We supply science and coding sets to schools and gift shops, built on the common 8 mm brick system.
We need a light-up robot figure, posed by hand, that children charge on the 9 V charging brick already in the sets.

1. Volume is 30,000 figures a year. It is a middle-priced product: cost matters, but it must survive a classroom.
2. Standing, it is at most 50 mm tall and 30 mm wide, including hands and anything on its head, to fit our tray.
3. It stands on two neighbouring studs of the charging brick and charges there. Studs are 4.8 mm across, 1.7 mm high and 8 mm apart. The brick puts 9 V DC between them, and children will place the figure either way round.
4. It can also sit on ordinary studs.
5. The chest and the eyes light up. They run for one hour, dimming if need be, on a charge of no more than two minutes. Expect five charges a school day. Nobody should have to change a battery.
6. Children can see the electronics at work inside the body.
7. Head and arms turn all the way round. Each leg swings from 90 degrees forward, for sitting, to 30 degrees back.
8. Every pose holds by itself, with a 2 g accessory in each hand. Accessories have 3.2 mm bars.
9. Head and arms come off and go back on without tools. Heads in this system turn on 4.9 mm necks and carry a standard stud on top for headgear.
10. A child presses the figure onto its studs with a thumb on top of the head: 20 N.
11. The electronics stay closed to anyone without a tool.

# The design

## What the brief comes down to

Power enters at the feet, is stored in the body and leaves as light from the chest and the head. Between these lie joints that must turn. So the main question is how to cross the two hips and the neck without a wire.

The pose loads are small. A 2 g accessory sits 11.0 mm from the shoulder axis: 0.0196 N × 11.0 mm = 0.22 mN·m. Above the hips I estimate 5.3 g, centred about 15 mm up; leaning flat, that asks 0.8 mN·m of two hips, and both accessories at arm's length add 0.039 N × 23.6 mm = 0.9 mN·m. The hard load is the 20 N thumb, which passes from the head through the body and hips to the feet.

## Choices weighed

| Question | Taken | Alternative | Why it loses |
|---|---|---|---|
| Energy store | Supercapacitor | Rechargeable lithium coin cell | 5 charges × 200 school days is 1,000 cycles a year; it also needs protection, and is dangerous if swallowed |
| Current up the legs | Plated plastic legs | Zinc legs | At the same wall they are several times as stiff as plated ABS, and would grip a stud several times as hard |
| Light in the eyes | Lamp in the neck, shining up | Lamp in the head | Its wires would twist as the head turns round |
| Body seam | Front and rear halves | Left and right halves | The shoulder buttons would be undercuts, and the seam would cross the view |
| Friction joints | One side is a spring | Solid peg in a closed bore | With each diameter held to ±0.04 mm, the fit could be 0.08 mm loose or 0.08 mm tight |

## From the studs to the board

Each leg is one terminal. Its thigh is a cylinder of 3.6 mm radius about the hip axis, so a spring contact can rest on it in every pose. The hip's 1.5 mm web keeps the two live legs apart.

The contact is 0.12 mm spring steel, 1.8 mm wide, and the thigh lifts it 0.55 mm. I estimate 1.2 N. About 2.5 mm from the curl to the upright gives 3 N·mm; over a section modulus of 1.8 × 0.12² / 6 = 0.0043 mm³ that is 700 MPa, and spring-hard strip yields only above about 1,000.

A diode bridge on the board accepts either polarity. The board's small parts, the red chest lamp among them, are not drawn.

## An hour of light

The capacitor is 0.33 F, 5.5 V. Charging ends near 5 V and the lamps are faint by 2.8 V, so 0.33 × 2.2 = 0.73 C is usable. Over 3,600 s that is 0.20 mA for both lamps. Series resistors of 10 kΩ for the green neck lamp and 27 kΩ for the red chest lamp set that scale.

For charging, 150 Ω × 0.33 F gives a time constant of 50 s. With about 7.3 V to drive it after the bridge and transistor, it reaches 5 V in about a minute.

The capacitor, 11.5 × 5 mm, lies behind the board in a back pack, which makes the body 11 mm deep. The pack also takes a 12 × 5.4 mm can.

## Light round the corner

The neck is a hollow post with a 3 mm lamp inside. The lamp points up but the eyes look forward, so a white roof at 45 degrees closes the head's bore behind the eyes and throws light out through two 1.4 mm holes. I estimate that only a few percent of it gets out. That is the price of a head without wires.

## Joints that spring

- **Neck.** Each body half carries half the post, leaning out from a 0.3 mm slit. The post measures 4.98 mm free and the 4.9 mm bore closes it by 0.08 mm. A 0.05 mm bead clicks into the head.
- **Shoulders.** An open clip of 3.88 mm bore grips a 4.0 mm peg. Its 3.6 mm mouth snaps on. A 6.1 mm button keeps the arm from sliding off sideways.
- **Hips.** Each pin is two prongs whose collar is squeezed 0.15 mm in the plated bore. Their barbs hold the leg on.

My torque estimates are 2.3 mN·m at the neck, 3.4 at each shoulder and 4 at each hip. If both diameters fall at their loose limits, the shoulder keeps 0.04 of its 0.12 mm, or about 1.1 mN·m, still about five times the need. The neck keeps nothing, so its moulds must be tuned.

## Gripping studs

The foot is hollow, with 1.05 mm side walls and a slit down the back, so it works as a spring clip. Its lands are 0.1 mm tight on a stud. Behind each leg are two more sockets for sitting: the lower one clutches, the upper one only locates.

## Materials and processes

At half a minute a shot, 30,000 shots take 250 machine-hours, so one cavity per plastic piece is enough.

| Piece | Material | Process | What it asks of the shape |
|---|---|---|---|
| Torso halves | Clear PC | Injection moulding | Neck and pegs split on the seam, for a straight pull |
| Hip | Transparent ABS | Injection moulding, two slides | Windows under the hooks |
| Legs | ABS, tin finish | Injection moulding, then plating | 0.015 mm allowed in the bore |
| Arms | ABS | Injection moulding, slides at the hand | Hand open to the front |
| Head | White ABS | Injection moulding, one slide | Eyes and smile on one face |
| Helmet | Transparent ABS | Injection moulding | Face open downward, for a straight pull |
| Board | FR4 | Etched, routed, reflowed | 0.5 mm inner corners |
| Leg contacts (2) | 301 spring steel, nickel plated | Stamping | Inside bends of 0.5 mm or more |
| Insulator | PET film | Die cutting | Flat outline |

Hip and helmet stay under a steady stress that could craze PC. The neck post is PC and sprung too, to an estimated 13 MPa, but to 26 MPa if both diameters fall at their tight limits. That could craze it, so the tuned moulds must stay clear of that end as well. Capacitor, neck lamp and two 1.6 × 8 mm thread-forming screws are bought. The screws have flat-seated pan heads, because a countersunk head would wedge the PC apart.

## Assembly and service

1. Solder contacts, neck lamp and insulated capacitor to the board.
2. Lay the board on the rear half's two pins.
3. Lift the hip over the contacts and slide its hooks over the ledges.
4. Close the front half, which traps the hip, and drive both screws from behind.
5. Snap on legs and arms, then press on head and helmet.

For repair, take off head and arms, then remove the screws. There are no cables.

## Check against the brief

1. **Volume:** met, one mould per plastic piece. **Cost:** not costed; quotes are needed. **Classroom wear:** not shown; the hip pins come first (point 10), then drop tests.
2. **Size:** met, 41.6 mm tall of 50 and 29.3 mm wide of 30.
3. **Charging on studs, either way round:** the sockets fit; clutch and contact are to be tested, also with worn tin.
4. **Sitting on studs:** the sockets fit; clutch to be tested. On the charging brick, one seated leg could short both studs; the buyer must be asked whether the brick limits the current.
5. **One hour from two minutes:** an hour and about a minute by calculation; to be tested, as is the brightness of the eyes. The green lamp ends near a fifth of its first current. A supercapacitor bears tens of thousands of charges, against 1,000 a year.
6. **Visible electronics:** met, through the clear PC torso.
7. **Movement:** met. The legs swing 106 degrees forward and 40 back, and head and arms turn all the way round, also together. The helmet's corners swing out to 9.2 mm and would hit a raised hand whose inner side were 7.85 mm out, level with the arm's clip. So the arms splay by 17.5 degrees and hold the hands 1.8 mm further out: 7.85 + 1.8 = 9.65 mm clears the corners.
8. **Holding poses:** to be tested, the neck first. So is the grip of the hands' 3.1 mm bore on a 3.2 mm bar. The ABS springs will relax with time.
9. **Removable head and arms:** to be tested; I estimate 6 N and 3 N. The head's bore is 4.9 mm and its stud 4.8 × 1.7 mm, as the system asks.
10. **20 N thumb:** to be tested when centred, missed off the middle. Centred, the head's collar sees 20 N / 11.5 mm² = 1.7 MPa, but the hip pins' waists an estimated 28 MPa. A thumb 2 mm off the middle means 28 × 6 / 4 = 42 MPa, about all that ABS bears, so before release the hip pins must be made stronger. A thicker pin needs a wider bore, and the upper rear socket leaves only 0.55 mm of wall behind this one; a deeper waist stiffens the prongs. Pin, brake, barbs and socket have to be worked out together. The helmet has no antenna, because a thumb could hardly miss it: 3.3 mm to one side, it would put 20 × 7.3 / 8 = 18 N on one leg and bring its pin to about 50 MPa, more than ABS should bear. Pressed on one prong of a fork, a 1.6 × 1.2 mm stem would also bend at 20 × 1.4 / 0.51 = 55 MPa, and might break.
11. **Closed to children:** two screws close the body, but both are at the top; whether fingernails can pry the waist open is to be tested.

The model does not yet have the change named in point 10: it still has the weaker hip pins.

Weak spots still open:

- A 5 N sideways push on a foot brings the hip pin to an estimated 41 MPa, close to what ABS bears; the stronger pins must cover this too.
- The feet may hold with 10 N together, so the figure must be lifted by its body, or the head comes off first. If they do, their lands must be eased.
- Off its studs it tips backward at about 7 degrees. With both accessories held straight out in front it is about to fall forward: 4 g × 7 mm ahead of the toes against 6 g × 4.8 mm behind them. The feet must be longer, unless the buyer, still to be asked, needs this pose only on studs.

design.py (build123d, millimetres) builds the pieces and their assembly, and ends with product, the parts list, where each made piece names the folder of its shop programs. Its other words: bodies: what moves as one, the first standing still; joins: how the copies of a body hold; joints: a tree, each at 0 in the pose drawn; holds_by: the pair that keeps a setting, or hand, or load; lifted: off the floor for this move; flexible: thin and springy; stops: copies that meet at the end of a range; order: each copy with the way it comes from, and how far; show: about six seconds of the product at work; bends: pressed aside as the other moves; yearly: how many are made in a year; spec: the ratings, loads, sizes and flows of such a product; tools: tool points with their payload; tolerances: datums, sizes and fits that matter, by piece.

FILE: design.py
"""The RBN7 robot: a hand-posed, brick-compatible figure that charges through its feet and lights up."""

from functools import cache
from math import atan, cos, degrees, radians, sin, sqrt, tan

from build123d import *


# The brick system: studs of 4.8 x 1.7 at a pitch of 8, bars of 3.2, neck posts of 4.9
PITCH = 8.0
STUD_D, STUD_H = 4.8, 1.7
BAR_D = 3.2
NECK_D = 4.9

# Every joint holds its pose by a spring of plastic, drawn free: a split post, open clips, split pins
NECK_SPRUNG, CLIP_SPRUNG, PIN_SPRUNG = 0.08, 0.12, 0.15  # by which each is bent when fitted, across the diameter
FIT_BAND = 0.04  # plus or minus on the diameters that hold by friction: the moulds are tuned to them
PLATING = 0.015  # on the legs
PLAY = 0.1
LEAD_IN = 0.3
WALL = 1.1
DRAFT = 1.0
INSIDE_R = 0.3

# Heights above the soles
HIP_Z = 11.6
TORSO_Z = 16.3
BOARD_Z = 22.5
SHOULDER_Z = 24.25
NECK_Z = 30.2
EYE_Z = 36.0
CROWN_Z = 39.8
LEFT_ARM_RAISED = 38
HIP_RANGE = [-106, 40]  # from the shin on the hip plate's front edge to the calf on the stop under the plate

# Torso: a front and a rear half that meet at y = 0
TORSO_W, TORSO_H = 15.5, NECK_Z - TORSO_Z
CHEST_DEPTH, CHEST_EDGE_R = 4.0, 0.8
BACK_DEPTH, BACK_DRAFT = 4.0, 1.5
PACK_W, PACK_DEPTH, PACK_WALL, PACK_CHAMFER = 14.3, 7.0, 1.0, 0.6  # the back pack holds the capacitor
SCREW_SPAN = 11.6
CORNER_R = (TORSO_W - SCREW_SPAN) / 2
SCREW_UP = TORSO_H - CORNER_R
BOSS_REACH = 2.8  # the front half's bosses reach into the rear half
SPIGOT_D, SPIGOT_H, SPIGOT_LEAD = 2.7, 0.5, 0.3
LEDGE_X = 5.6
TONGUE_L = 1.3  # the front half's ledges run on between the rear half's walls, and pilot the waist
NECK_H, NECK_SLIT, NECK_ROOT_R = 4.8, 0.3, 0.25
NECK_BORE, NECK_THROAT = 3.0, 2.7  # round the lamp, and over its dome
POST_D = NECK_D - PLAY / 2
BEAD_UP, BEAD_H, BEAD_RAMP = 4.2, 0.05, 0.1  # the head's groove strips off its core at 2 %
POST_LEAN = (NECK_D + NECK_SPRUNG - POST_D) / 2 / BEAD_UP
PEG_D, PEG_BORE = 4.0, 1.6
BUTTON_D, BUTTON_W, BUTTON_R = 6.1, 1.95, 0.9
SEAT_X, SEAT_H = 6.1, 3.0  # pads on either side of the board's ears
DOWEL_D, DOWEL_X, DOWEL_L = 1.1, 6.7, 1.5  # the rear half's pins through the board's notches

# Thread-forming screw with a low pan head on a flat seat: a countersunk one would split the PC
SCREW_D, SCREW_L, SCREW_PITCH = 1.6, 8.0, 0.64
SCREW_HEAD_D, SCREW_HEAD_H = 3.0, 0.7
SCREW_PILOT, SCREW_CLEAR = 1.4, 1.7
SCREW_Y = PACK_DEPTH - SCREW_HEAD_H

# Hip
PLATE_D, PLATE_H, PLATE_R = 7.9, 2.2, 0.9
PLATE_TOP = TORSO_Z - HIP_Z
GATE_X, GATE_W, GATE_RELIEF = 4.0, 2.0, 0.15  # room on the plate for the stub of the chest's gate
WEB_W, WEB_R = 1.5, 3.9
WEB_HEEL = 1.6  # a flat level with the backs of the legs, on which the seated figure leans
RAIL_L, HOOK_X, RAIL_CHAMFER = 5.6, 6.5, 0.75
RAIL_X = LEDGE_X - PLAY - WALL
PIN_BORE, PIN_END, TUNNEL_X = 3.2, RAIL_X + WALL, RAIL_X - 2 * PLAY
PIN_D, PIN_SLOT, PIN_BEARING_X = PIN_BORE - PLAY, 0.85, 1.5
PRONG_T, WAIST_W, WAIST_X, WAIST_R = 0.95, 1.6, 3.6, 1.5
BRAKE_X, BRAKE_D, BRAKE_W = 4.55, PIN_BORE + PIN_SPRUNG - 2 * PLATING, 2.65  # a collar between two flats
BARB_X, BARB_H = 4.9, 0.35
STOP_ANGLE = 70  # of the face that stops the legs' backward swing, from the top toward the rear

# Leg
THIGH_R, THIGH_END = 3.6, 7.5
SCOOP_R = THIGH_R + 1.5 * PLAY
THIGH_X = (WEB_W + PLAY) / 2
THIGH_EDGE, RAMP_L, RAMP_H = 0.15, 1.3, 0.7
FOOT_GAP, FOOT_X, FOOT_L = 0.75, 7.6, 7.8
LEG_TAPER = 4
SHIN_Y, SHIN_R, CALF_R = -1.3, 1.3, 2.0
TOE_H, TOE_R = 4.3, 2.5
LEG_WALL, HOLLOW_H, HOLLOW_TOE_R = 1.05, 8.4, 2.2
SLIT_W = 0.8  # the seam down the back of the leg is open, so that its walls spring
SOCKET_D, SOLE_SOCKET_H, REAR_SOCKET_H = STUD_D + PLAY, 2.8, 1.75  # clear of the stud
CLUTCH = 0.1  # by which a stud of 4.8 spreads a socket's lands
TOE_LAND_W, HEEL_LAND_W, HEEL_LAND_ANGLE = 0.9, 2.6, 18
WINDOW_W, WINDOW_R, WINDOW_CHAMFER = 1.0, 2.0, 0.5  # room for the pin's barbs

# Arm
CLIP_W, CLIP_MOUTH, CLIP_TIP_R = 1.6, 3.6, 0.2
CLIP_X = TORSO_W / 2 + PLAY
BUTTON_X = CLIP_X + CLIP_W + PLAY
ROD_D, ROD_SLOPE, ROD_SPLAY, ELBOW_R = 3.2, 43, 17.5, 1.8
HAND_D, HAND_H, HAND_GAPE, FINGER_R = 5.0, 4.4, 108, 0.8
HAND_BORE, HAND_MOUTH = BAR_D - 0.1, 2.9
HAND_X, HAND_REACH, HAND_DROP = 4.3, 10.2, 4.05  # far enough out to pass the helmet's corners

# Head
COLLAR_D, COLLAR_H = 6.7, 1.4  # a collar of 6.4 would not fill
STUD_BORE, STUD_BORE_H = 2.9, 3.2
ROOF_Y, ROOF_LOW, ROOF_HIGH = 1.4, NECK_H + 2 * PLAY, 7.1  # a roof at 45 degrees behind the eyes
HEAD_W, HEAD_H, HEAD_R = 10.5, CROWN_Z - NECK_Z, 0.9
EYE_D, EYE_SPAN = 1.4, 3.05
SMILE_R, SMILE_DROP, SMILE_ARC, SMILE_W, SMILE_DEPTH = 2.15, 0.8, 116, 0.35, 0.25

# Helmet, from the crown of the head
HELMET_W, HELMET_TOP, HELMET_R = 13.7, 1.8, 1.2
BROW_DROP, SKIRT_DROP, SKIRT_Y, SKIRT_R = 2.7, 6.5, 0.6, 0.7
RIBS, RIB_R, RIB_CRUSH = 3, 0.4, 0.1  # crush ribs on the stud

# Board, about its middle
BOARD_D, BOARD_T, BOARD_BACK = 12.0, 0.8, -0.35
BOARD_FRONT = BOARD_BACK - BOARD_T
EAR_SPAN, EAR_H, NOTCH_R = 13.0, 3.0, DOWEL_D / 2 + 0.03
FOOT_TAB_W, ROUTER_R = 7.7, 0.5  # a tab of 7.1 would bring the contacts' pads too near the edge
CONTACT_AT, TANG_HOLE = (2.3, -4.7), 0.6
LAMP_AT, LAMP_HOLE = (1.27, 4.2), 0.8
CAP_PITCH, CAP_HOLE = 10.0, 0.9

# Coin supercapacitor over the diode bridge, on a film; the pack takes a can up to 12 x 5.4
CAP_D, CAP_H, CAP_LIFT, CAP_PIN = 11.5, 5.0, 0.9, (0.25, 0.7)
FILM_T, FILM_W = 0.1, 9.0

# T-1 lamp in the neck
LAMP_D, LAMP_H, FLANGE_D, FLANGE_H, LAMP_LEAD = 2.9, 5.3, 3.2, 1.0, 0.5
LAMP_Z = BOARD_Z + BOARD_D / 2 + 0.1

# Leg contact: two tangs in the board, a knee, an upright, a heel, a sloping foot and a curl on the crest of the thigh
STRIP_T, STRIP_W = 0.12, 1.8
TANG_W, TANG_L = TANG_HOLE + 0.05, BOARD_T + 0.3  # tight in their holes
TANG_X = (STRIP_W - TANG_W) / 2
KNEE_OUT, BEND_R, CURL_R = 0.5, 0.75, 0.5  # inside radii, which hard strip bears
FOOT_SLOPE, CURL_Y, CURL_ANGLE = 15, 0.1, 200
PRELOAD = 0.55  # by which the thigh lifts the curl: 1.2 N, and 0.9 N while the hip hangs in its hooks' play
CONTACT_FOOT_L = (CURL_Y - BOARD_FRONT + KNEE_OUT + (BEND_R - CURL_R) * sin(radians(FOOT_SLOPE))) / cos(radians(FOOT_SLOPE))
CURL_UP = sqrt((THIGH_R - PRELOAD + STRIP_T + CURL_R) ** 2 - CURL_Y**2)
HEEL_UP = CURL_UP + CONTACT_FOOT_L * sin(radians(FOOT_SLOPE)) + (BEND_R - CURL_R) * cos(radians(FOOT_SLOPE))
UPRIGHT_L = BOARD_Z + CONTACT_AT[1] - BEND_R - STRIP_T / 2 - HIP_Z - HEEL_UP

SIDES = (1, -1)
ON_END = (Align.CENTER, Align.CENTER, Align.MIN)
UPWARD = (Align.CENTER, Align.MIN)


def across(y):
    """The upright plane at that depth, facing forward."""
    return Plane.XZ.offset(-y)


def both(x, y):
    return [(side * x, y) for side in SIDES]


def torso_outline():
    """The torso seen from the front, running on below its flat underside."""
    with BuildSketch() as outline:
        with Locations((0, -WALL)):
            Rectangle(TORSO_W, TORSO_H + WALL, align=UPWARD)
        fillet(outline.vertices().group_by(Axis.Y)[-1], CORNER_R)
    return outline.sketch


def corner_bosses(grow=0.0):
    """The two screw bosses, which fill the upper corners; grown, the room that they need."""
    with BuildSketch() as bosses:
        with Locations((SCREW_SPAN / 2, SCREW_UP)):
            Rectangle(2 * (CORNER_R + grow), 2 * (CORNER_R + grow))
        corners = bosses.vertices().sort_by(Axis((0, 0, 0), (1, 1, 0)))
        fillet([corners[0]] if grow else [corners[0], corners[-1]], CORNER_R + grow)
        mirror(about=Plane.YZ)
    return bosses.sketch


def chest_room():
    """The room for the board, open below between the two ledges."""
    with BuildSketch() as room:
        with Locations((0, WALL)):
            Rectangle(TORSO_W - 2 * WALL, TORSO_H - 2 * WALL, align=UPWARD)
        Rectangle(2 * LEDGE_X, 4 * WALL)
        add(corner_bosses(), mode=Mode.SUBTRACT)
    return room.sketch


def pack_room():
    """The room for the capacitor."""
    with BuildSketch() as room:
        with Locations((0, WALL)):
            Rectangle(2 * SEAT_X, TORSO_H - 2 * WALL - 2 * PLAY, align=UPWARD)
        with Locations((0, WALL + PLAY - PLATE_H)):
            Rectangle(2 * (LEDGE_X - 2 * PLAY), 2 * PLATE_H, align=UPWARD)
        fillet(room.vertices().group_by(Axis.Y)[0], WALL)
        add(corner_bosses(), mode=Mode.SUBTRACT)
    return room.sketch


def half_post(way):
    """One half of the neck post. It leans away from the slit; the head bends it upright, and clicks over its bead."""
    r = POST_D / 2
    with BuildPart() as post:
        with BuildSketch(Plane.XZ) as profile:
            foot = [(0, -WALL / 2), (r + 2 * NECK_ROOT_R, -WALL / 2), (r + 2 * NECK_ROOT_R, -PLAY), (r, -PLAY)]
            bead = [(r, BEAD_UP), (r + BEAD_H, BEAD_UP + BEAD_RAMP), (r + BEAD_H, BEAD_UP + 2 * BEAD_RAMP), (r - LEAD_IN / 2, NECK_H)]
            Polygon(*foot, *bead, (0, NECK_H), align=None)
            fillet(profile.vertices().sort_by_distance((r, -PLAY))[0], NECK_ROOT_R + PLAY)
        revolve(axis=Axis.Z)
    with BuildPart() as half:
        add(Location((0, 0, TORSO_H), (-way * degrees(atan(POST_LEAN)), 0, 0)) * post.part)
        split(bisect_by=Plane((0, way * NECK_SLIT / 2, 0), z_dir=(0, way, 0)))
    return half.part


def half_pegs(keep):
    """One half of both shoulder pegs with their buttons."""
    shoulder = SHOULDER_Z - TORSO_Z
    with BuildPart() as posts:
        with BuildSketch(Plane.XZ) as peg:
            with Locations((TORSO_W / 2 - WALL / 2, shoulder)):
                Rectangle(BUTTON_X - TORSO_W / 2 + WALL, PEG_D / 2, align=Align.MIN)
            with Locations((BUTTON_X, shoulder)):
                Rectangle(BUTTON_W, BUTTON_D / 2, align=Align.MIN)
            fillet(peg.vertices().group_by(Axis.Y)[-1].sort_by(Axis.X)[-1], BUTTON_R)
            chamfer(peg.vertices().group_by(Axis.Y)[-1].sort_by(Axis.X)[0], LEAD_IN / 2)
            mirror(about=Plane.YZ)
        revolve(axis=Axis((0, 0, shoulder), (1, 0, 0)))
        split(bisect_by=Plane.XZ, keep=keep)
    return posts.part


def post_bores():
    """The lamp's way up the neck, and the bores of the pegs."""
    tip = LAMP_Z + LAMP_H - NECK_Z
    with BuildPart() as bores:
        with Locations((0, 0, LAMP_Z - TORSO_Z)):
            Cylinder(FLANGE_D / 2 + PLAY, FLANGE_H + PLAY, align=ON_END)
            Cylinder(NECK_BORE / 2, NECK_Z - LAMP_Z, align=ON_END)
            Cylinder(NECK_THROAT / 2, NECK_Z + NECK_H + WALL - LAMP_Z, align=ON_END)
        # The bore leans outward with the post's halves, so that they spring clear of a lamp of up to 3.0
        for up, d, lean in ((0, NECK_BORE, 0), (tip - LAMP_D / 3, NECK_BORE, POST_LEAN), (tip, NECK_THROAT, 0)):
            with BuildSketch(Plane.XY.offset(TORSO_H + up)):
                Ellipse(d / 2 + lean * up, d / 2, rotation=90)
        loft(ruled=True)
        with Locations(Location((0, 0, SHOULDER_Z - TORSO_Z), (0, 90, 0))):
            Cylinder(PEG_BORE / 2, 2 * (BUTTON_X + BUTTON_W))
    return bores.part


def board_pads():
    """Where the ears of the board lie between the halves."""
    with BuildSketch() as pads:
        with Locations((SEAT_X, BOARD_Z - TORSO_Z - EAR_H / 2)):
            Rectangle(TORSO_W / 2 - WALL / 2 - SEAT_X, SEAT_H, align=Align.MIN)
        mirror(about=Plane.YZ)
    return pads.sketch


def ledge_ends():
    """The ends of both ledges at the seam, clear of the side walls."""
    with BuildSketch(Plane.XZ) as ends:
        with Locations((LEDGE_X, 0)):
            Rectangle(TORSO_W / 2 - WALL - PLAY / 2 - LEDGE_X, WALL, align=Align.MIN)
        mirror(about=Plane.YZ)
    return ends.sketch


@cache
def make_torso_front():
    floor = WALL - CHEST_DEPTH
    with BuildPart() as front:
        with BuildSketch(Plane.XZ):
            add(torso_outline())
        extrude(amount=CHEST_DEPTH, taper=DRAFT)
        split(bisect_by=Plane.XY)
        fillet(front.faces().sort_by(Axis.Y)[0].edges().sort_by(Axis.Z)[1:], CHEST_EDGE_R)
        with BuildSketch(Plane.XZ):
            add(chest_room())
        extrude(amount=-floor, taper=DRAFT / 2, mode=Mode.SUBTRACT)
        rim = front.edges().filter_by_position(Axis.Y, floor - PLAY, floor + PLAY).filter_by(Plane.XZ)
        fillet(rim.filter_by_position(Axis.Z, SCREW_UP - CORNER_R - PLAY, TORSO_H - WALL + PLAY), INSIDE_R)
        with BuildSketch(Plane.XZ):
            add(corner_bosses())
        extrude(amount=-BOSS_REACH, taper=BACK_DRAFT)
        add(half_post(-1))
        add(half_pegs(Keep.TOP))
        # The ledges run on as tongues, with a lead-in for the hip's hooks and the rear half's walls
        extrude(ledge_ends(), amount=-TONGUE_L, taper=DRAFT / 2)
        chamfer(front.edges().filter_by_position(Axis.Y, TONGUE_L - PLAY, TONGUE_L + PLAY).filter_by_position(Axis.Z, -PLAY, WALL + PLAY), LEAD_IN)
        # Pads keep the board on its pins; they clear the thickest board, so that the halves always close
        with BuildSketch(across(floor)):
            add(board_pads())
        extrude(amount=floor - BOARD_FRONT + PLAY)
        with BuildSketch(Plane.XZ):
            with Locations(both(DOWEL_X, BOARD_Z - TORSO_Z)):
                Circle((DOWEL_D + PLAY) / 2)
        extrude(amount=DOWEL_L + PLAY, mode=Mode.SUBTRACT)
        add(post_bores(), mode=Mode.SUBTRACT)
        # Pilot holes, each behind a recess for the rear half's spigot
        with Locations([Location((x, BOSS_REACH, z), (-90, 0, 0)) for x, z in both(SCREW_SPAN / 2, SCREW_UP)]):
            Hole(SCREW_PILOT / 2, BOSS_REACH - floor)
            Hole((SPIGOT_D + PLAY) / 2, SPIGOT_H + PLAY)
    return front.part


@cache
def make_torso_rear():
    floor = BACK_DEPTH - WALL
    lean = BACK_DEPTH * tan(radians(BACK_DRAFT))
    # The back pack hangs down behind the hip plate
    with BuildPart() as pack:
        with BuildSketch(across(BACK_DEPTH)):
            with Locations((0, -PLATE_H)):
                Rectangle(PACK_W, SCREW_UP + PLATE_H, align=UPWARD)
        extrude(amount=BACK_DEPTH - PACK_DEPTH, taper=BACK_DRAFT)
        chamfer(pack.faces().sort_by(Axis.Y)[-1].edges().sort_by(Axis.Z)[:3], PACK_CHAMFER)
        with BuildSketch(across(BACK_DEPTH)):
            with Locations((0, SCREW_UP)):
                SlotCenterToCenter(SCREW_SPAN, 2 * (CORNER_R - lean))
        extrude(amount=BACK_DEPTH - PACK_DEPTH, taper=BACK_DRAFT)
    with BuildPart() as rear:
        with BuildSketch(Plane.XZ):
            add(torso_outline())
        extrude(amount=-BACK_DEPTH, taper=BACK_DRAFT)
        split(bisect_by=Plane.XY)
        add(pack.part)
        with BuildSketch(Plane.XZ):
            add(chest_room())
        extrude(amount=-floor, mode=Mode.SUBTRACT)
        with BuildSketch(across(floor)):
            add(pack_room())
        extrude(amount=floor + PACK_WALL - PACK_DEPTH, taper=DRAFT / 2, mode=Mode.SUBTRACT)
        fillet(rear.faces().filter_by(Plane.XZ).sort_by(Axis.Y)[-2].edges(), PACK_WALL / 4)
        # Room for the front half's bosses, each met by a spigot
        with BuildSketch(Plane.XZ):
            add(corner_bosses(PLAY))
        extrude(amount=-BOSS_REACH, taper=BACK_DRAFT, mode=Mode.SUBTRACT)
        with BuildSketch(across(BOSS_REACH)):
            with Locations(both(SCREW_SPAN / 2, SCREW_UP)):
                Circle(SPIGOT_D / 2)
        extrude(amount=SPIGOT_H)
        chamfer(rear.edges(Select.LAST).filter_by(GeomType.CIRCLE).group_by(Axis.Y)[0], SPIGOT_LEAD)
        # The ledges begin behind the front half's tongues, with a lead-in for the hip's hooks
        with BuildSketch(Plane.XZ):
            Rectangle(TORSO_W - 2 * WALL, 2 * WALL)
        extrude(amount=-TONGUE_L - PLAY, mode=Mode.SUBTRACT)
        ends = rear.edges().filter_by_position(Axis.Y, TONGUE_L + PLAY / 2, TONGUE_L + 1.5 * PLAY).filter_by(Plane.XZ)
        chamfer(ends.filter_by_position(Axis.Z, PLAY, WALL + PLAY).filter_by_position(Axis.X, WALL + PLAY - TORSO_W / 2, TORSO_W / 2 - WALL - PLAY), LEAD_IN)
        add(half_post(1))
        add(half_pegs(Keep.BOTTOM))
        # Seats for the board, which stand forward of the seam
        with BuildSketch(Plane.XZ):
            add(board_pads())
        extrude(amount=-floor)
        with BuildSketch(Plane.XZ):
            add(board_pads())
            Rectangle(EAR_SPAN + PLAY, 2 * TORSO_H, mode=Mode.INTERSECT)
        extrude(amount=-BOARD_BACK)
        # Two pins take the board by its notches, bear the contacts' push, and enter the front half
        with BuildSketch(Plane.XZ):
            with Locations(both(DOWEL_X, BOARD_Z - TORSO_Z)):
                Circle(DOWEL_D / 2)
        extrude(amount=DOWEL_L)
        chamfer(rear.edges().group_by(Axis.Y)[0], LEAD_IN)
        add(post_bores(), mode=Mode.SUBTRACT)
        # The screws' heads lie on flat seats, in notches that are open to the corners
        with BuildSketch(across(SCREW_Y)):
            with Locations((SCREW_SPAN / 2 - SCREW_HEAD_D / 2 - PLAY, SCREW_UP - SCREW_HEAD_D / 2 - PLAY)):
                RectangleRounded(2 * SCREW_HEAD_D, 2 * SCREW_HEAD_D, SCREW_HEAD_D / 2 + PLAY, align=Align.MIN)
            mirror(about=Plane.YZ)
        extrude(amount=-SCREW_HEAD_H, mode=Mode.SUBTRACT)
        with Locations([Location((x, SCREW_Y, z), (-90, 0, 0)) for x, z in both(SCREW_SPAN / 2, SCREW_UP)]):
            Hole(SCREW_CLEAR / 2, SCREW_Y)
    return rear.part


def web_section():
    """The web seen from the front: thickest at the axis, for draft."""
    slope = tan(radians(DRAFT / 2))
    with BuildSketch() as section:
        half = [(WEB_W / 2 - abs(z) * slope, z) for z in (-WEB_R - PLAY, 0, PLATE_TOP)]
        Polygon(*half, *[(-x, z) for x, z in reversed(half)], align=None)
    return section.sketch


def contact_windows():
    """The contacts' windows between web and rails, which widen upward."""
    top = PLATE_TOP + 3 * WALL
    grow = top * tan(radians(DRAFT / 2))
    with BuildPart() as windows:
        with BuildSketch(Plane.XY.offset(top)):
            with Locations(both((WEB_W / 2 + RAIL_X - grow) / 2, 0)):
                Rectangle(RAIL_X - WEB_W / 2 + grow, RAIL_L + 2 * grow)
        extrude(amount=-top, taper=DRAFT / 2)
    return windows.part


def pin_slot():
    """The slot between two prongs, seen from above: round at its root."""
    with BuildSketch() as slot:
        with Locations((WEB_W / 2, 0)):
            Rectangle(PIN_END - WEB_W / 2, PIN_SLOT, align=(Align.MIN, Align.CENTER))
        fillet(slot.vertices().group_by(Axis.X)[0], INSIDE_R + PLAY)
    return slot.sketch


def hip_pins():
    """Each pin is two long, waisted prongs, which close to let their barbs through the leg.

    Their collar then wedges in the bore on the four edges of its flats, 57 degrees from the way that the prongs bend:
    that nearly doubles their push, and with the contact brakes the leg with 4 mN m.
    """
    root = WEB_W / 2
    with BuildPart() as prong:
        with BuildSketch() as profile:
            shank = [(root / 2, PIN_D / 2 + 2 * INSIDE_R), (root - PLAY / 2, PIN_D / 2 + 2 * INSIDE_R), (root - PLAY / 2, PIN_D / 2)]
            collar = [(BRAKE_X - PLAY, PIN_D / 2), (BRAKE_X, BRAKE_D / 2), (BARB_X, BRAKE_D / 2)]
            Polygon((root / 2, 0), *shank, *collar, (BARB_X, 0), align=None)
            fillet(profile.vertices().sort_by_distance(shank[2])[0], INSIDE_R + PLAY)
        revolve(axis=Axis.X)
        # The back of the prong is flat, and runs into the web with a round
        with BuildSketch() as flat:
            foot = (root, PIN_SLOT / 2 + PRONG_T)
            Polygon(foot, (BARB_X - LEAD_IN, foot[1]), (BARB_X, PIN_BORE / 2), (BARB_X, PIN_D), (root, PIN_D), align=None)
            fillet(flat.vertices().sort_by_distance(foot)[0], 2 * INSIDE_R)
        extrude(amount=PIN_D, both=True, mode=Mode.SUBTRACT)
        with BuildSketch(Plane.YZ.offset(BARB_X)) as barb:
            with Locations((BARB_H, 0)):
                Circle(PIN_D / 2)
        extrude(amount=PLAY)
        with BuildSketch(Plane.YZ.offset(BARB_X + PLAY)):
            add(barb.sketch_local)
        ramp = Vector(PIN_END - BARB_X - PLAY, -BARB_H)
        extrude(amount=ramp.length, dir=ramp)
        # Its sides narrow to a round waist, deep enough to carry the leg, and widen again to the collar's flats
        with BuildSketch(Plane.XZ) as flanks:
            side = [(PIN_BEARING_X, PIN_D / 2), (WAIST_X, WAIST_W / 2), (BRAKE_X - PLAY, BRAKE_W / 2), (PIN_END, BRAKE_W / 2)]
            Polygon(*side, (PIN_END, PIN_D), (PIN_BEARING_X, PIN_D), align=None)
            fillet(flanks.vertices().sort_by(Axis.Y)[0], WAIST_R)
            mirror(about=Plane.XZ)
        extrude(amount=PIN_D, both=True, mode=Mode.SUBTRACT)
        extrude(pin_slot(), amount=PIN_D, both=True, mode=Mode.SUBTRACT)
        split(bisect_by=Plane.XZ, keep=Keep.BOTTOM)
    with BuildPart() as pins:
        add(prong.part)
        mirror(about=Plane.XZ)
        mirror(about=Plane.YZ)
    return pins.part


def pin_tunnels():
    """The room over the pins' ends, open to the rear for the slide that forms it."""
    with BuildPart() as tunnels:
        with BuildSketch(across(-RAIL_L / 2)):
            with Locations((TUNNEL_X, 0)):
                Rectangle(PIN_END - TUNNEL_X, SCOOP_R, align=Align.MIN)
            mirror(about=Plane.YZ)
        extrude(amount=-2 * PLATE_D)
    return tunnels.part


def leg_stop():
    """A wedge under the plate's rear bar, across the web. It hangs into both thighs' ramps, whose ends land flat on its underside."""
    with BuildPart() as stop:
        with BuildSketch(Plane.XY.offset(PLATE_TOP - PLATE_H)):
            half = [(THIGH_X, SCOOP_R - RAMP_H), (THIGH_X + RAMP_L, SCOOP_R), (THIGH_X + RAMP_L, PLATE_D / 2)]
            Polygon(*half, *[(-x, y) for x, y in reversed(half)], align=None)
        extrude(amount=-PLATE_H)
        split(bisect_by=Plane.XZ.rotated((-STOP_ANGLE, 0, 0)))
    return stop.part


def gate_relief():
    """A shallow step in the front bar, off to one side of the web, which carries the torso."""
    with BuildPart() as relief:
        with Locations((GATE_X, -PLATE_D / 2, PLATE_TOP)):
            Box(GATE_W + 2 * LEAD_IN, PLATE_D - RAIL_L, 2 * GATE_RELIEF)
    return relief.part


@cache
def make_hip():
    hook = PLATE_TOP + WALL + PLAY
    with BuildPart() as web:
        with BuildSketch(Plane.XZ):
            add(web_section())
        extrude(amount=PLATE_D / 2, both=True)
        with BuildSketch(Plane.YZ):
            Circle(WEB_R)
            heel = 2 * atan(WEB_HEEL / WEB_R)
            Polygon((0, 0), (0, -WEB_R), (WEB_HEEL, -WEB_R), (WEB_R * sin(heel), -WEB_R * cos(heel)), align=None)
            with Locations((0, PLATE_TOP - PLATE_H / 2)):
                Rectangle(PLATE_D, PLATE_H)
        extrude(amount=WEB_W, both=True, mode=Mode.INTERSECT)
    with BuildPart() as hip:
        with BuildSketch(Plane.XY.offset(PLATE_TOP)):
            RectangleRounded(TORSO_W, PLATE_D, PLATE_R)
            with Locations(both((RAIL_X + WALL + HOOK_X + PLAY) / 2, 0)):
                Rectangle(HOOK_X + PLAY - RAIL_X - WALL, RAIL_L + 2 * PLAY, mode=Mode.SUBTRACT)
        extrude(amount=-PLATE_H)
        # The thighs turn in a scoop on each side of the web
        with BuildSketch(Plane.YZ):
            Circle(SCOOP_R)
        extrude(amount=TORSO_W, both=True, mode=Mode.SUBTRACT)
        # Hooked rails over the torso's ledges, with a window under each hook
        with BuildSketch(Plane.XZ) as rail:
            with Locations((RAIL_X - PLAY, PLATE_TOP)):
                Rectangle(WALL + PLAY, hook - PLATE_TOP, align=Align.MIN)
            with Locations((RAIL_X - PLAY, hook)):
                Rectangle(HOOK_X - RAIL_X + PLAY, WALL, align=Align.MIN)
            chamfer(rail.vertices().group_by(Axis.Y)[-1].sort_by(Axis.X)[0], RAIL_CHAMFER)
            mirror(about=Plane.YZ)
        extrude(amount=RAIL_L / 2, both=True)
        chamfer(hip.edges().filter_by(Axis.X).filter_by_position(Axis.Z, hook - PLAY / 2, hook + PLAY / 2), LEAD_IN)
        add(contact_windows(), mode=Mode.SUBTRACT)
        add(pin_tunnels(), mode=Mode.SUBTRACT)
        add(web.part)
        add(leg_stop())
        add(hip_pins())
        add(gate_relief(), mode=Mode.SUBTRACT)
    return hip.part


def leg_front_view(height):
    """A leg seen from the front, up to that height: upright inside, leaning outside."""
    with BuildSketch() as view:
        top = height - HIP_Z
        Polygon((FOOT_GAP / 2, -HIP_Z), (FOOT_X, -HIP_Z), (FOOT_X - height * tan(radians(LEG_TAPER)), top), (FOOT_GAP / 2, top), align=None)
    return view.sketch


def web_room():
    """The recess in which the hip's web and its heel turn, run out at the back."""
    reach = sqrt(WEB_R**2 + WEB_HEEL**2) + PLAY
    with BuildSketch() as room:
        Circle(reach)
        Rectangle(FOOT_L, reach, align=(Align.MIN, Align.CENTER))
    return room.sketch


def rear_socket(depth, clutch):
    """The room for a stud, along Z: clear all round, or with a flat land at each side behind the lead-in."""
    with BuildPart() as socket:
        with BuildSketch():
            Circle(SOCKET_D / 2)
            if clutch:
                Rectangle(STUD_D - CLUTCH, 2 * SOCKET_D, mode=Mode.INTERSECT)
        extrude(amount=depth)
        Cone(SOCKET_D / 2 + PLAY, SOCKET_D / 2 + PLAY - LEAD_IN, 2 * LEAD_IN, align=ON_END)
    return socket.part


def leg_hollow():
    """The hollow of foot and shin, about the sole's stud. The heel's two flaps press the stud against a land in the toe."""
    with BuildPart() as hollow:
        for z in (0, HOLLOW_H):
            draft = z * tan(radians(DRAFT / 2))
            inner, outer = FOOT_GAP / 2 + LEG_WALL + draft, FOOT_X - LEG_WALL - z * tan(radians(LEG_TAPER))
            front, back = draft - SOCKET_D / 2 - PLAY, FOOT_L / 2 - LEG_WALL - draft
            with BuildSketch(Plane.XY.offset(z)) as plan:
                with Locations((inner - PITCH / 2, front)):
                    Rectangle(outer - inner, back - front, align=Align.MIN)
                fillet(plan.vertices().group_by(Axis.Y)[0], HOLLOW_TOE_R)
                fillet(plan.vertices().group_by(Axis.Y)[-1], CALF_R - LEG_WALL)
        loft()
        shin = SHIN_Y + LEG_WALL
        with BuildSketch(Plane.YZ):
            roof = [(-FOOT_L, SOLE_SOCKET_H), (shin - LEG_WALL, SOLE_SOCKET_H), (shin, SOLE_SOCKET_H + LEG_WALL)]
            Polygon(*roof, (shin + draft, HOLLOW_H), (-FOOT_L, HOLLOW_H), align=None)
        extrude(amount=PITCH, both=True, mode=Mode.SUBTRACT)
        with BuildSketch():
            with Locations((0, -STUD_D / 2)):
                Rectangle(TOE_LAND_W, LEG_WALL, align=(Align.CENTER, Align.MAX))
            crest = STUD_D / 2 / cos(radians(HEEL_LAND_ANGLE)) - CLUTCH
            half = [(HEEL_LAND_W / 2, crest - HEEL_LAND_W / 2 * tan(radians(HEEL_LAND_ANGLE))), (HEEL_LAND_W / 2 + LEAD_IN, FOOT_L / 2)]
            Polygon((0, crest), *half, *[(-x, y) for x, y in reversed(half)], align=None)
        extrude(amount=HOLLOW_H, mode=Mode.SUBTRACT)
        Cone(SOCKET_D / 2 + PLAY, SOCKET_D / 2 + PLAY - LEAD_IN, 2 * LEAD_IN, align=ON_END)
    return hollow.part.moved(Location((PITCH / 2, 0, -HIP_Z)))


def barb_window():
    """The room in which the barbs turn: round in front of the pin, and open to the rear."""
    with BuildSketch() as section:
        with Locations((BARB_X - PLAY, 0)):
            Rectangle(WINDOW_W, 2 * WINDOW_R, align=(Align.MIN, Align.CENTER))
        chamfer(section.vertices().group_by(Axis.X)[-1], WINDOW_CHAMFER)
    with BuildPart() as window:
        with BuildSketch(Plane.XZ):
            add(section.sketch)
            split(bisect_by=Plane.XZ, keep=Keep.BOTTOM)
        revolve(axis=Axis.X, revolution_arc=180)
        with BuildSketch(Plane.XZ):
            add(section.sketch)
        extrude(amount=-FOOT_L)
    return window.part


@cache
def make_left_leg():
    back = FOOT_L / 2
    lower, upper = (Location((PITCH / 2, back, z - HIP_Z), (90, 0, 0)) for z in (PITCH / 2, 3 * PITCH / 2))
    with BuildPart() as toe:
        with BuildSketch(across(-back)):
            add(leg_front_view(TOE_H))
        extrude(amount=-back - TOE_R / 2)
        sole, heel = toe.faces().sort_by(Axis.Z)[0], toe.faces().sort_by(Axis.Y)[-1]
        fillet(toe.edges() - sole.edges() - heel.edges(), TOE_R)
    with BuildPart() as thigh:
        with BuildSketch() as quarter:
            with Locations((THIGH_X, 0)):
                Rectangle(THIGH_END - THIGH_X, THIGH_R, align=Align.MIN)
            with Locations((THIGH_END - THIGH_R, 0)):
                Rectangle(THIGH_R, THIGH_R, align=Align.MIN, mode=Mode.SUBTRACT)
                Circle(THIGH_R, arc_size=90, align=Align.MIN)
            chamfer(quarter.vertices().group_by(Axis.X)[0].sort_by(Axis.Y)[-1], THIGH_EDGE)
        revolve(axis=Axis.X)
    with BuildPart() as leg:
        with BuildSketch(across(back)):
            add(leg_front_view(HIP_Z))
        extrude(amount=back - SHIN_Y)
        outside = leg.faces().sort_by(Axis.X)[-1].edges().sort_by(Axis.Y)
        fillet(outside[0], SHIN_R)
        fillet(leg.faces().sort_by(Axis.Y)[-1].edges().sort_by(Axis.X)[-1], CALF_R)
        add(toe.part)
        with BuildSketch(Plane.YZ):
            add(web_room())
        extrude(amount=THIGH_X, mode=Mode.SUBTRACT)
        add(thigh.part)
        # A ramp under the hip plate lifts the contact as the leg goes on. It runs round to the calf, where its end meets the hip's stop
        ahead = -HIP_RANGE[0] - 90
        with BuildSketch(Plane.XZ.rotated((ahead, 0, 0))) as ramp:
            Polygon((THIGH_X, THIGH_R - RAMP_H), (THIGH_X + 2 * RAMP_L, THIGH_R + RAMP_H), (THIGH_X, THIGH_R + RAMP_H), align=None)
        extrude(amount=THIGH_R, mode=Mode.SUBTRACT)
        revolve(ramp.sketch, axis=-Axis.X, revolution_arc=ahead + STOP_ANGLE + HIP_RANGE[1], mode=Mode.SUBTRACT)
        # Sockets for 4.8 brick studs. The sole's and the lower rear one clutch; the upper one, in the stiff thigh, locates
        add(leg_hollow(), mode=Mode.SUBTRACT)
        add(lower * rear_socket(REAR_SOCKET_H + 2 * PLAY, True), mode=Mode.SUBTRACT)
        add(upper * rear_socket(REAR_SOCKET_H, False), mode=Mode.SUBTRACT)
        # Slit from the sole to the upper socket, the hollow leg is a spring clip that the stud spreads
        with BuildSketch(across(back)):
            with Locations((PITCH / 2, -HIP_Z)):
                Rectangle(SLIT_W, 3 * PITCH / 2, align=UPWARD)
        extrude(amount=REAR_SOCKET_H, mode=Mode.SUBTRACT)
        add(barb_window(), mode=Mode.SUBTRACT)
        with Locations(Location((THIGH_X, 0, 0), (0, -90, 0))):
            CounterSinkHole(PIN_BORE / 2, PIN_BORE / 2 + LEAD_IN, BARB_X - THIGH_X, counter_sink_angle=60)
    return leg.part


def make_right_leg():
    with BuildPart() as leg:
        add(make_left_leg())
        mirror(about=Plane.YZ, mode=Mode.REPLACE)
    return leg.part


def arm_plane():
    """The upright plane of the arm's rod, splayed outward toward the hand."""
    splay = radians(ROD_SPLAY)
    return Plane((HAND_X - HAND_REACH * tan(splay), 0, 0), x_dir=(sin(splay), -cos(splay), 0), z_dir=(-cos(splay), -sin(splay), 0))


def hand_opening():
    """The hand's grip for a 3.2 bar, and its mouth."""
    with BuildSketch() as opening:
        with Locations((HAND_X, -HAND_REACH)):
            Circle(HAND_BORE / 2)
            spread = HAND_D / 2 * tan(radians(HAND_GAPE / 2))
            Polygon((0, 0), (-spread, -HAND_D / 2), (spread, -HAND_D / 2), align=None)
    return opening.sketch


@cache
def make_left_arm():
    with BuildPart() as hand:
        with BuildSketch(Plane.XY.offset(-HAND_DROP)):
            with Locations((HAND_X, -HAND_REACH)):
                Circle(HAND_D / 2)
            add(hand_opening(), mode=Mode.SUBTRACT)
        extrude(amount=HAND_H / 2, both=True)
        fillet(hand.edges().filter_by(GeomType.LINE).filter_by(Plane.XY), FINGER_R)
    with BuildLine(arm_plane()) as bone:
        FilletPolyline((0, 0), (HAND_DROP / tan(radians(ROD_SLOPE)), -HAND_DROP), (HAND_REACH - BAR_D / 4, -HAND_DROP), radius=ELBOW_R)
    path = bone.wire()
    root = Plane(path @ 0, x_dir=arm_plane().z_dir, z_dir=path % 0)
    with BuildPart() as arm:
        with BuildSketch(root):
            Circle(ROD_D / 2)
        sweep(path=path)
        # The rod clears the torso's button
        with BuildSketch(Plane.YZ.offset(CLIP_W)):
            Circle(BUTTON_D / 2 + 1.5 * PLAY)
        extrude(amount=ROD_D, mode=Mode.SUBTRACT)
        with BuildSketch(Plane.YZ):
            Circle((PEG_D + WALL) / 2)
        extrude(amount=ROD_D, both=True, mode=Mode.SUBTRACT)
        # The clip springs over the peg
        with BuildSketch(Plane.YZ) as clip:
            Circle(BUTTON_D / 2)
            Circle((PEG_D - CLIP_SPRUNG) / 2, mode=Mode.SUBTRACT)
            Rectangle(CLIP_MOUTH, BUTTON_D, align=UPWARD, mode=Mode.SUBTRACT)
            fillet(clip.vertices().group_by(Axis.Y)[-1], CLIP_TIP_R)
        extrude(amount=CLIP_W)
        add(hand.part)
        with BuildSketch(Plane.XY.offset(-HAND_DROP)):
            add(hand_opening())
            with Locations((HAND_X, -HAND_REACH)):
                Rectangle(HAND_MOUTH, HAND_D, align=(Align.CENTER, Align.MAX))
        extrude(amount=HAND_H, both=True, mode=Mode.SUBTRACT)
    return arm.part


def make_right_arm():
    with BuildPart() as arm:
        add(make_left_arm())
        mirror(about=Plane.YZ, mode=Mode.REPLACE)
    return arm.part


def face_marks():
    """The eye holes and the groove of the smile."""
    eye = EYE_Z - NECK_Z
    with BuildPart() as marks:
        with BuildSketch(across(-WALL / 2)):
            with Locations(both(EYE_SPAN / 2, eye)):
                Circle(EYE_D / 2)
        extrude(amount=HEAD_W)
        with BuildSketch(across(SMILE_DEPTH - HEAD_W / 2)):
            with BuildLine() as smile:
                CenterArc((0, eye - SMILE_DROP), SMILE_R, 270 - SMILE_ARC / 2, SMILE_ARC)
            SlotArc(smile.edge(), SMILE_W)
        extrude(amount=HEAD_W / 2)
    return marks.part


def neck_bore():
    """The neck post springs out against this bore. Its white roof catches the lamp's beam and throws it out of the eyes."""
    r = NECK_D / 2
    with BuildPart() as bore:
        with BuildSketch(Plane.XZ):
            mouth = [(0, 0), (r + LEAD_IN, 0), (r, 1.5 * LEAD_IN)]
            groove = [(r, BEAD_UP), (r + BEAD_H, BEAD_UP + BEAD_RAMP), (r + BEAD_H, BEAD_UP + 3 * BEAD_RAMP), (r, NECK_H)]
            Polygon(*mouth, *groove, (r - (ROOF_HIGH - NECK_H) * tan(radians(DRAFT)), ROOF_HIGH), (0, ROOF_HIGH), align=None)
        revolve(axis=Axis.Z)
        with BuildSketch(Plane.YZ):
            Polygon((ROOF_Y, ROOF_LOW), (NECK_D, ROOF_LOW), (NECK_D, ROOF_HIGH), (ROOF_Y + ROOF_LOW - ROOF_HIGH, ROOF_HIGH), align=None)
        extrude(amount=NECK_D, both=True, mode=Mode.SUBTRACT)
    return bore.part


@cache
def make_head():
    with BuildPart() as head:
        with BuildSketch(Plane.XY.offset(COLLAR_H)):
            Rectangle(HEAD_W, HEAD_W)
        extrude(amount=HEAD_H - COLLAR_H, taper=DRAFT / 2)
        fillet(head.edges(), HEAD_R)
        Cylinder(COLLAR_D / 2, COLLAR_H, align=ON_END)
        # Hollow brick stud, whose thin floor lets a glow through
        with Locations((0, 0, HEAD_H)):
            Cylinder(STUD_D / 2, STUD_H, align=ON_END)
        chamfer(head.edges().group_by(Axis.Z)[-1], LEAD_IN / 2)
        with Locations((0, 0, HEAD_H + STUD_H)):
            Hole(STUD_BORE / 2, STUD_BORE_H)
        add(neck_bore(), mode=Mode.SUBTRACT)
        add(face_marks(), mode=Mode.SUBTRACT)
    return head.part


def helmet_face_opening():
    """Seen from the side: what is open under the brow and ahead of the skirt."""
    with BuildSketch() as opening:
        with Locations((SKIRT_Y, -BROW_DROP)):
            Rectangle(2 * HELMET_W, HELMET_W, align=Align.MAX)
        fillet(opening.vertices().group_by(Axis.Y)[-1].sort_by(Axis.X)[-1], SKIRT_R)
    return opening.sketch


@cache
def make_helmet():
    with BuildPart() as helmet:
        with BuildSketch(Plane.XY.offset(-SKIRT_DROP)):
            Rectangle(HELMET_W, HELMET_W)
        extrude(amount=SKIRT_DROP + HELMET_TOP, taper=DRAFT / 2)
        fillet(helmet.edges() - helmet.faces().sort_by(Axis.Z)[0].edges(), HELMET_R)
        with BuildSketch(Plane.XY.offset(-SKIRT_DROP)):
            RectangleRounded(HEAD_W + 2 * PLAY, HEAD_W + 2 * PLAY, HEAD_R)
        extrude(amount=SKIRT_DROP, taper=DRAFT / 2, mode=Mode.SUBTRACT)
        fillet(helmet.edges().filter_by_position(Axis.Z, -PLAY, PLAY), HEAD_R - PLAY)
        with BuildSketch(Plane.YZ):
            add(helmet_face_opening())
        extrude(amount=HELMET_W, both=True, mode=Mode.SUBTRACT)
        # The crown is pressed on the head's stud by three ribs
        grip = STUD_D / 2 - RIB_CRUSH
        with BuildSketch():
            Circle((STUD_D + PLAY) / 2)
            with PolarLocations(grip + RIB_R, RIBS):
                Circle(RIB_R, mode=Mode.SUBTRACT)
        extrude(amount=HELMET_TOP, mode=Mode.SUBTRACT)
        Cone(grip + LEAD_IN, grip - LEAD_IN, 3 * LEAD_IN, align=ON_END, mode=Mode.SUBTRACT)
    return helmet.part


@cache
def board_outline():
    with BuildSketch() as outline:
        Circle(BOARD_D / 2)
        Rectangle(EAR_SPAN, EAR_H)
        Rectangle(FOOT_TAB_W, BOARD_D / 2, align=(Align.CENTER, Align.MAX))
        on_rim = [v for v in outline.vertices() if abs(Vector(v).length - BOARD_D / 2) < 1e-4 and abs(v.X) > 1]
        fillet(on_rim, ROUTER_R)
        with Locations(both(DOWEL_X, 0)):
            Circle(NOTCH_R, mode=Mode.SUBTRACT)
    return outline.sketch


def make_board():
    with BuildPart() as board:
        with BuildSketch():
            add(board_outline())
            tangs = [((CONTACT_AT[0] + side * TANG_X, CONTACT_AT[1]), TANG_HOLE) for side in SIDES]
            for at, d in (*tangs, (LAMP_AT, LAMP_HOLE), ((CAP_PITCH / 2, 0), CAP_HOLE)):
                with Locations(both(*at)):
                    Circle(d / 2, mode=Mode.SUBTRACT)
        extrude(amount=BOARD_T)
    return board.part


def tang_outline():
    """A tang, from the face of the board to its point."""
    half = [(TANG_W / 2, 0), (TANG_W / 2, BOARD_T), (TANG_W / 4, TANG_L)]
    return half + [(-x, y) for x, y in reversed(half)]


def make_leg_contact():
    r = BEND_R + STRIP_T / 2
    with BuildPart() as contact:
        with BuildSketch(Plane.YZ):
            with BuildLine():
                tongue = Line((TANG_L, 0), (-KNEE_OUT, 0))
                knee = JernArc(tongue @ 1, tongue % 1, r, 90)
                upright = PolarLine(knee @ 1, UPRIGHT_L, -90)
                heel = JernArc(upright @ 1, upright % 1, r, 90 - FOOT_SLOPE)
                foot = PolarLine(heel @ 1, CONTACT_FOOT_L, -FOOT_SLOPE)
                JernArc(foot @ 1, foot % 1, CURL_R + STRIP_T / 2, CURL_ANGLE)
            trace(line_width=STRIP_T)
        extrude(amount=STRIP_W / 2, both=True)
        # Two pointed tangs set its height and clock it; the shoulder between them stops on the board
        with BuildSketch():
            Rectangle(STRIP_W, TANG_L, align=UPWARD)
            with Locations(both(TANG_X, 0)):
                Polygon(*tang_outline(), align=None, mode=Mode.SUBTRACT)
        extrude(amount=STRIP_T, both=True, mode=Mode.SUBTRACT)
    return contact.part


def make_insulator():
    with BuildPart() as film:
        with BuildSketch():
            Circle(CAP_D / 2)
            Rectangle(FILM_W, 2 * CAP_D, mode=Mode.INTERSECT)
        extrude(amount=FILM_T)
    return film.part


def make_supercapacitor():
    with BuildPart() as capacitor:
        Cylinder(CAP_D / 2, CAP_H, align=ON_END)
        fillet(capacitor.edges().group_by(Axis.Z)[-1], LEAD_IN)
        with BuildSketch():
            with Locations(both(CAP_PITCH / 2, 0)):
                Rectangle(*CAP_PIN)
        extrude(amount=-(CAP_LIFT + BOARD_T + LEAD_IN))
    return capacitor.part


def make_neck_lamp():
    drop = LAMP_Z - BOARD_Z - LAMP_AT[1]
    with BuildPart() as lamp:
        Cylinder(LAMP_D / 2, LAMP_H - LAMP_D / 2, align=ON_END)
        with Locations((0, 0, LAMP_H - LAMP_D / 2)):
            Sphere(LAMP_D / 2)
        Cylinder(FLANGE_D / 2, FLANGE_H, align=ON_END)
        # The legs are bent forward through the board
        for side in SIDES:
            with BuildSketch(Plane.YZ.offset(side * LAMP_AT[0])):
                with BuildLine():
                    FilletPolyline((0, 0), (0, -drop), (BOARD_FRONT - 2 * LEAD_IN, -drop), radius=LEAD_IN)
                trace(line_width=LAMP_LEAD)
            extrude(amount=LAMP_LEAD / 2, both=True)
    return lamp.part


def make_screw():
    r = SCREW_D / 2
    with BuildPart() as screw:
        Cylinder(SCREW_HEAD_D / 2, SCREW_HEAD_H, align=ON_END)
        fillet(screw.edges().group_by(Axis.Z)[-1], SCREW_HEAD_H / 2)
        with Locations((0, 0, -SCREW_L)):
            Cylinder(r, SCREW_L, align=ON_END)
        chamfer(screw.edges().group_by(Axis.Z)[0], LEAD_IN)
        # Cross recess
        for plane in (Plane.XZ, Plane.YZ):
            with BuildSketch(plane.shift_origin((0, 0, SCREW_HEAD_H))):
                Polygon((-r, 0), (0, -r), (r, 0), align=None)
            extrude(amount=LEAD_IN / 2, both=True, mode=Mode.SUBTRACT)
    return screw.part

CAP_Y = BOARD_BACK + CAP_LIFT
CONTACT_Z = BOARD_Z + CONTACT_AT[1]

if __name__ == "__main__":
    contact, screw = make_leg_contact(), make_screw()
    assembly = Compound(children=[
        Location((0, 0, TORSO_Z)) * make_torso_rear(),  # Torso rear-1
        Location((0, 0, TORSO_Z)) * make_torso_front(),  # Torso front-1
        *[Location((x, SCREW_Y, TORSO_Z + z), (-90, 0, 0)) * screw for x, z in both(SCREW_SPAN / 2, SCREW_UP)],  # Screw
        Location((0, BOARD_BACK, BOARD_Z), (90, 0, 0)) * make_board(),  # Board-1
        *[Location((x, BOARD_FRONT, z)) * contact for x, z in both(CONTACT_AT[0], CONTACT_Z)],  # Leg contact
        Location((0, 0, LAMP_Z)) * make_neck_lamp(),  # Neck lamp-1
        Location((0, CAP_Y, BOARD_Z), (90, 0, 0)) * make_insulator(),  # Insulator-1
        Location((0, CAP_Y, BOARD_Z), (-90, 0, 0)) * make_supercapacitor(),  # Supercapacitor-1
        Location((0, 0, HIP_Z)) * make_hip(),  # Hip-1
        Location((0, 0, HIP_Z)) * make_left_leg(),  # Left leg-1
        Location((0, 0, HIP_Z)) * make_right_leg(),  # Right leg-1
        Location((CLIP_X, 0, SHOULDER_Z), (-LEFT_ARM_RAISED, 0, 0)) * make_left_arm(),  # Left arm-1
        Location((-CLIP_X, 0, SHOULDER_Z)) * make_right_arm(),  # Right arm-1
        Location((0, 0, NECK_Z)) * make_head(),  # Head-1
        Location((0, 0, CROWN_Z)) * make_helmet(),  # Helmet-1
    ])

HANDS = {
    "Left": list(Vector(CLIP_X + HAND_X, -HAND_REACH, -HAND_DROP).rotate(Axis.X, -LEFT_ARM_RAISED) + Vector(0, 0, SHOULDER_Z)),
    "Right": [-CLIP_X - HAND_X, -HAND_REACH, SHOULDER_Z - HAND_DROP],
}
MOUTH_WAY = [0, -sin(radians(LEFT_ARM_RAISED)), -cos(radians(LEFT_ARM_RAISED))]


def friction_fits(*places):
    """The diameters that hold by friction, each by a point on it or on a bore's axis."""
    return {"features": [{"at": [round(c, 3) for c in at], "size": [-FIT_BAND, FIT_BAND]} for at in places]}


def posts_and_pegs(way):
    """A point on the neck post and on each shoulder peg of one torso half."""
    pegs = [(x, way * PEG_D / 2, z) for x, z in both(CLIP_X + CLIP_W / 2, SHOULDER_Z - TORSO_Z)]
    return [(0, way * (POST_D + NECK_D + NECK_SPRUNG) / 4, TORSO_H + BEAD_UP / 2), *pegs]


COLLARS = [Vector(x, y, 0).rotate(Axis.X, 45) for x, y in both((BRAKE_X + BARB_X) / 2, BRAKE_D / 2)]

# A 9 V charging brick touches the soles. The current runs up one leg's plating, through its contact, the bridge on the
# board and the supercapacitor, and back down the other leg. The capacitor feeds both lamps; no wire crosses a joint.
product = {
    "name": "The RBN7 light-up robot figure",
    "yearly": 30000,
    "pieces": {
        "Torso rear": {"folder": "torso_rear", "material": "PC", "finish": "clear"},
        "Torso front": {"folder": "torso_front", "material": "PC", "finish": "clear"},
        # Hip and helmet are under steady stress, which would craze PC: their ABS is the transparent grade MABS
        "Hip": {"folder": "hip", "material": "ABS", "finish": "#08bc34 translucent plastic"},
        "Left leg": {"folder": "left_leg", "material": "ABS", "finish": "bright tin"},
        "Right leg": {"folder": "right_leg", "material": "ABS", "finish": "bright tin"},
        "Left arm": {"folder": "left_arm", "material": "ABS", "finish": "#0cb428 plastic"},
        "Right arm": {"folder": "right_arm", "material": "ABS", "finish": "#0cb428 plastic"},
        "Head": {"folder": "head", "material": "ABS", "finish": "#dcdad6 plastic"},
        "Helmet": {"folder": "helmet", "material": "ABS", "finish": "#00b81c clear plastic"},
        "Board": {"folder": "board", "material": "FR4", "finish": "#8c1c1c plastic"},
        "Leg contact": {"folder": "leg_contact", "material": "stainless spring steel 301", "finish": "nickel", "flexible": True},
        "Insulator": {"folder": "insulator", "material": "PET", "finish": "#c8861e plastic"},
        "Supercapacitor": {"bought": "coin supercapacitor 0.33 F 5.5 V, 11.5 x 5, pins at 10", "finish": "#4a3c9a plastic", "grams": 1.4},
        "Neck lamp": {"bought": "LED 3 mm T-1 true green InGaN, low current, 2.7 V 2 mA, legs formed", "finish": "#20f040 plastic", "grams": 0.1},
        "Screw": {"bought": "low pan-head cross-recess thread-forming screw for plastics 1.6 x 8", "material": "cold-heading steel C10C", "finish": "nickel", "grams": 0.12,
                  "threads": [{"male": True, "d": SCREW_D, "pitch": -SCREW_PITCH, "from": [0, 0, 0], "to": [0, 0, -SCREW_L]}]},
    },
    "tolerances": {
        "Torso front": friction_fits(*posts_and_pegs(-1)),
        "Torso rear": friction_fits(*posts_and_pegs(1)),
        "Head": friction_fits((STUD_D / 2, 0, HEAD_H + STUD_H / 2), (0, 0, BEAD_UP / 2)),
        "Hip": friction_fits(*COLLARS),
        **{f"{name} leg": friction_fits((side * WAIST_X, 0, 0)) for name, side in zip(HANDS, SIDES)},
        **{f"{name} arm": friction_fits((side * CLIP_W / 2, 0, 0), (side * HAND_X, -HAND_REACH, -HAND_DROP)) for name, side in zip(HANDS, SIDES)},
    },
    "bodies": {
        "torso": ["Torso rear-1"],
        "head": ["Head-1", "Helmet-1"],
        "left arm": ["Left arm-1"],
        "right arm": ["Right arm-1"],
        "left leg": ["Left leg-1"],
        "right leg": ["Right leg-1"],
    },
    "joins": [
        ["Helmet-1", "Head-1", "press"],  # on three crush ribs
        *[[f"{side} arm-1", f"Torso {half}-1", "snap"] for side in ("Left", "Right") for half in ("front", "rear")],
        ["Left leg-1", "Hip-1", "snap"],
        ["Right leg-1", "Hip-1", "snap"],
        ["Leg contact-1", "Board-1", "solder"],
        ["Leg contact-2", "Board-1", "solder"],
        ["Neck lamp-1", "Board-1", "solder"],
        ["Supercapacitor-1", "Board-1", "solder"],
        ["Insulator-1", "Supercapacitor-1", "glue"],  # by the film's adhesive back
    ],
    "joints": [
        # Both halves of the post hold the head: it turns with 2.3 mN m, and pulls off over their bead with 6 N
        {"name": "neck", "type": "hinge", "on": "torso", "moves": "head", "at": [0, 0, NECK_Z], "axis": [0, 0, 1], "holds_by": ["Torso front-1", "Head-1"]},
        # Each clip grips both halves of its peg, with 3.4 mN m
        {"name": "left shoulder", "type": "hinge", "on": "torso", "moves": "left arm", "at": [CLIP_X + CLIP_W / 2, 0, SHOULDER_Z], "axis": [1, 0, 0], "holds_by": ["Torso front-1", "Left arm-1"]},
        {"name": "right shoulder", "type": "hinge", "on": "torso", "moves": "right arm", "at": [-CLIP_X - CLIP_W / 2, 0, SHOULDER_Z], "axis": [1, 0, 0], "holds_by": ["Torso front-1", "Right arm-1"]},
        # The prongs and the contact brake each leg with 4 mN m; the figure is picked up to swing it
        {"name": "left hip", "type": "hinge", "on": "torso", "moves": "left leg", "at": [(THIGH_X + BARB_X) / 2, 0, HIP_Z], "axis": [1, 0, 0], "range": HIP_RANGE, "lifted": True, "holds_by": ["Hip-1", "Left leg-1"]},
        {"name": "right hip", "type": "hinge", "on": "torso", "moves": "right leg", "at": [-(THIGH_X + BARB_X) / 2, 0, HIP_Z], "axis": [1, 0, 0], "range": HIP_RANGE, "lifted": True, "holds_by": ["Hip-1", "Right leg-1"]},
    ],
    "stops": [{"joint": f"{side.lower()} hip", "at": end, "between": [f"{side} leg-1", "Hip-1"]} for side in ("Left", "Right") for end in HIP_RANGE],
    "tools": [{"on": f"{name} arm-1", "at": at, "payload_kg": 0.002} for name, at in HANDS.items()],
    "bends": [["Leg contact-1", "Left leg-1"], ["Leg contact-2", "Right leg-1"]],
    "order": [
        {"put": ["Torso rear-1"]},
        {"group": "capacitor", "steps": [{"put": ["Supercapacitor-1"]}, {"put": ["Insulator-1"], "from": [0, -1, 0], "travel": 5}]},
        {"group": "electronics", "steps": [
            {"put": ["Board-1"]},
            {"put": ["Leg contact-1", "Leg contact-2"], "from": [0, -1, 0], "travel": 5},
            {"put": ["Neck lamp-1"], "from": [0, 1, 0], "travel": 5},
            {"put": ["@capacitor"], "from": [0, 1, 0], "travel": 5},
        ]},
        {"put": ["@electronics"], "from": [0, -1, 0], "travel": 10},
        {"put": ["Hip-1"], "path": [[0, TONGUE_L - RAIL_L / 2 - PLAY, 0], [0, 0, -8]]},
        {"put": ["Torso front-1"], "from": [0, -1, 0], "travel": 10},
        {"put": ["Screw-1", "Screw-2"], "from": [0, 1, 0], "travel": 10},
        {"put": ["Left leg-1"], "from": [1, 0, 0], "travel": 10},
        {"put": ["Right leg-1"], "from": [-1, 0, 0], "travel": 10},
        {"put": ["Left arm-1"], "from": MOUTH_WAY, "travel": 10},
        {"put": ["Right arm-1"], "from": [0, 0, -1], "travel": 10},
        {"put": ["Head-1"], "from": [0, 0, 1], "travel": 8},
        {"put": ["Helmet-1"], "from": [0, 0, 1], "travel": 10},
    ],
    "show": [
        {"light": True, "seconds": 0.6},
        {"move": {"neck": 50, "right shoulder": -35, "left shoulder": 70}, "seconds": 1.0},
        {"move": {"neck": -50, "right shoulder": 70, "left shoulder": 0}, "seconds": 1.2},
        {"move": {"neck": 0, "right shoulder": 0}, "seconds": 0.6},
        {"move": {"right hip": -85, "right shoulder": 90, "left shoulder": -80}, "seconds": 1.0},
        {"move": {"right hip": 0, "right shoulder": 0, "left shoulder": 0}, "seconds": 0.7},
        {"move": {"left hip": -85, "left shoulder": 120, "right shoulder": -115}, "seconds": 1.0},
        {"move": {"left hip": 0, "left shoulder": 0, "right shoulder": 0}, "seconds": 0.7},
    ],
    "spec": {"size": [29.3, None, 41.6], "grams": 6, "volts": 9, "run_hours": 1, "loads": [{"on": "Helmet-1", "newtons": 20, "way": [0, 0, -1], "at": [0, 0, CROWN_Z + HELMET_TOP]}]},
}
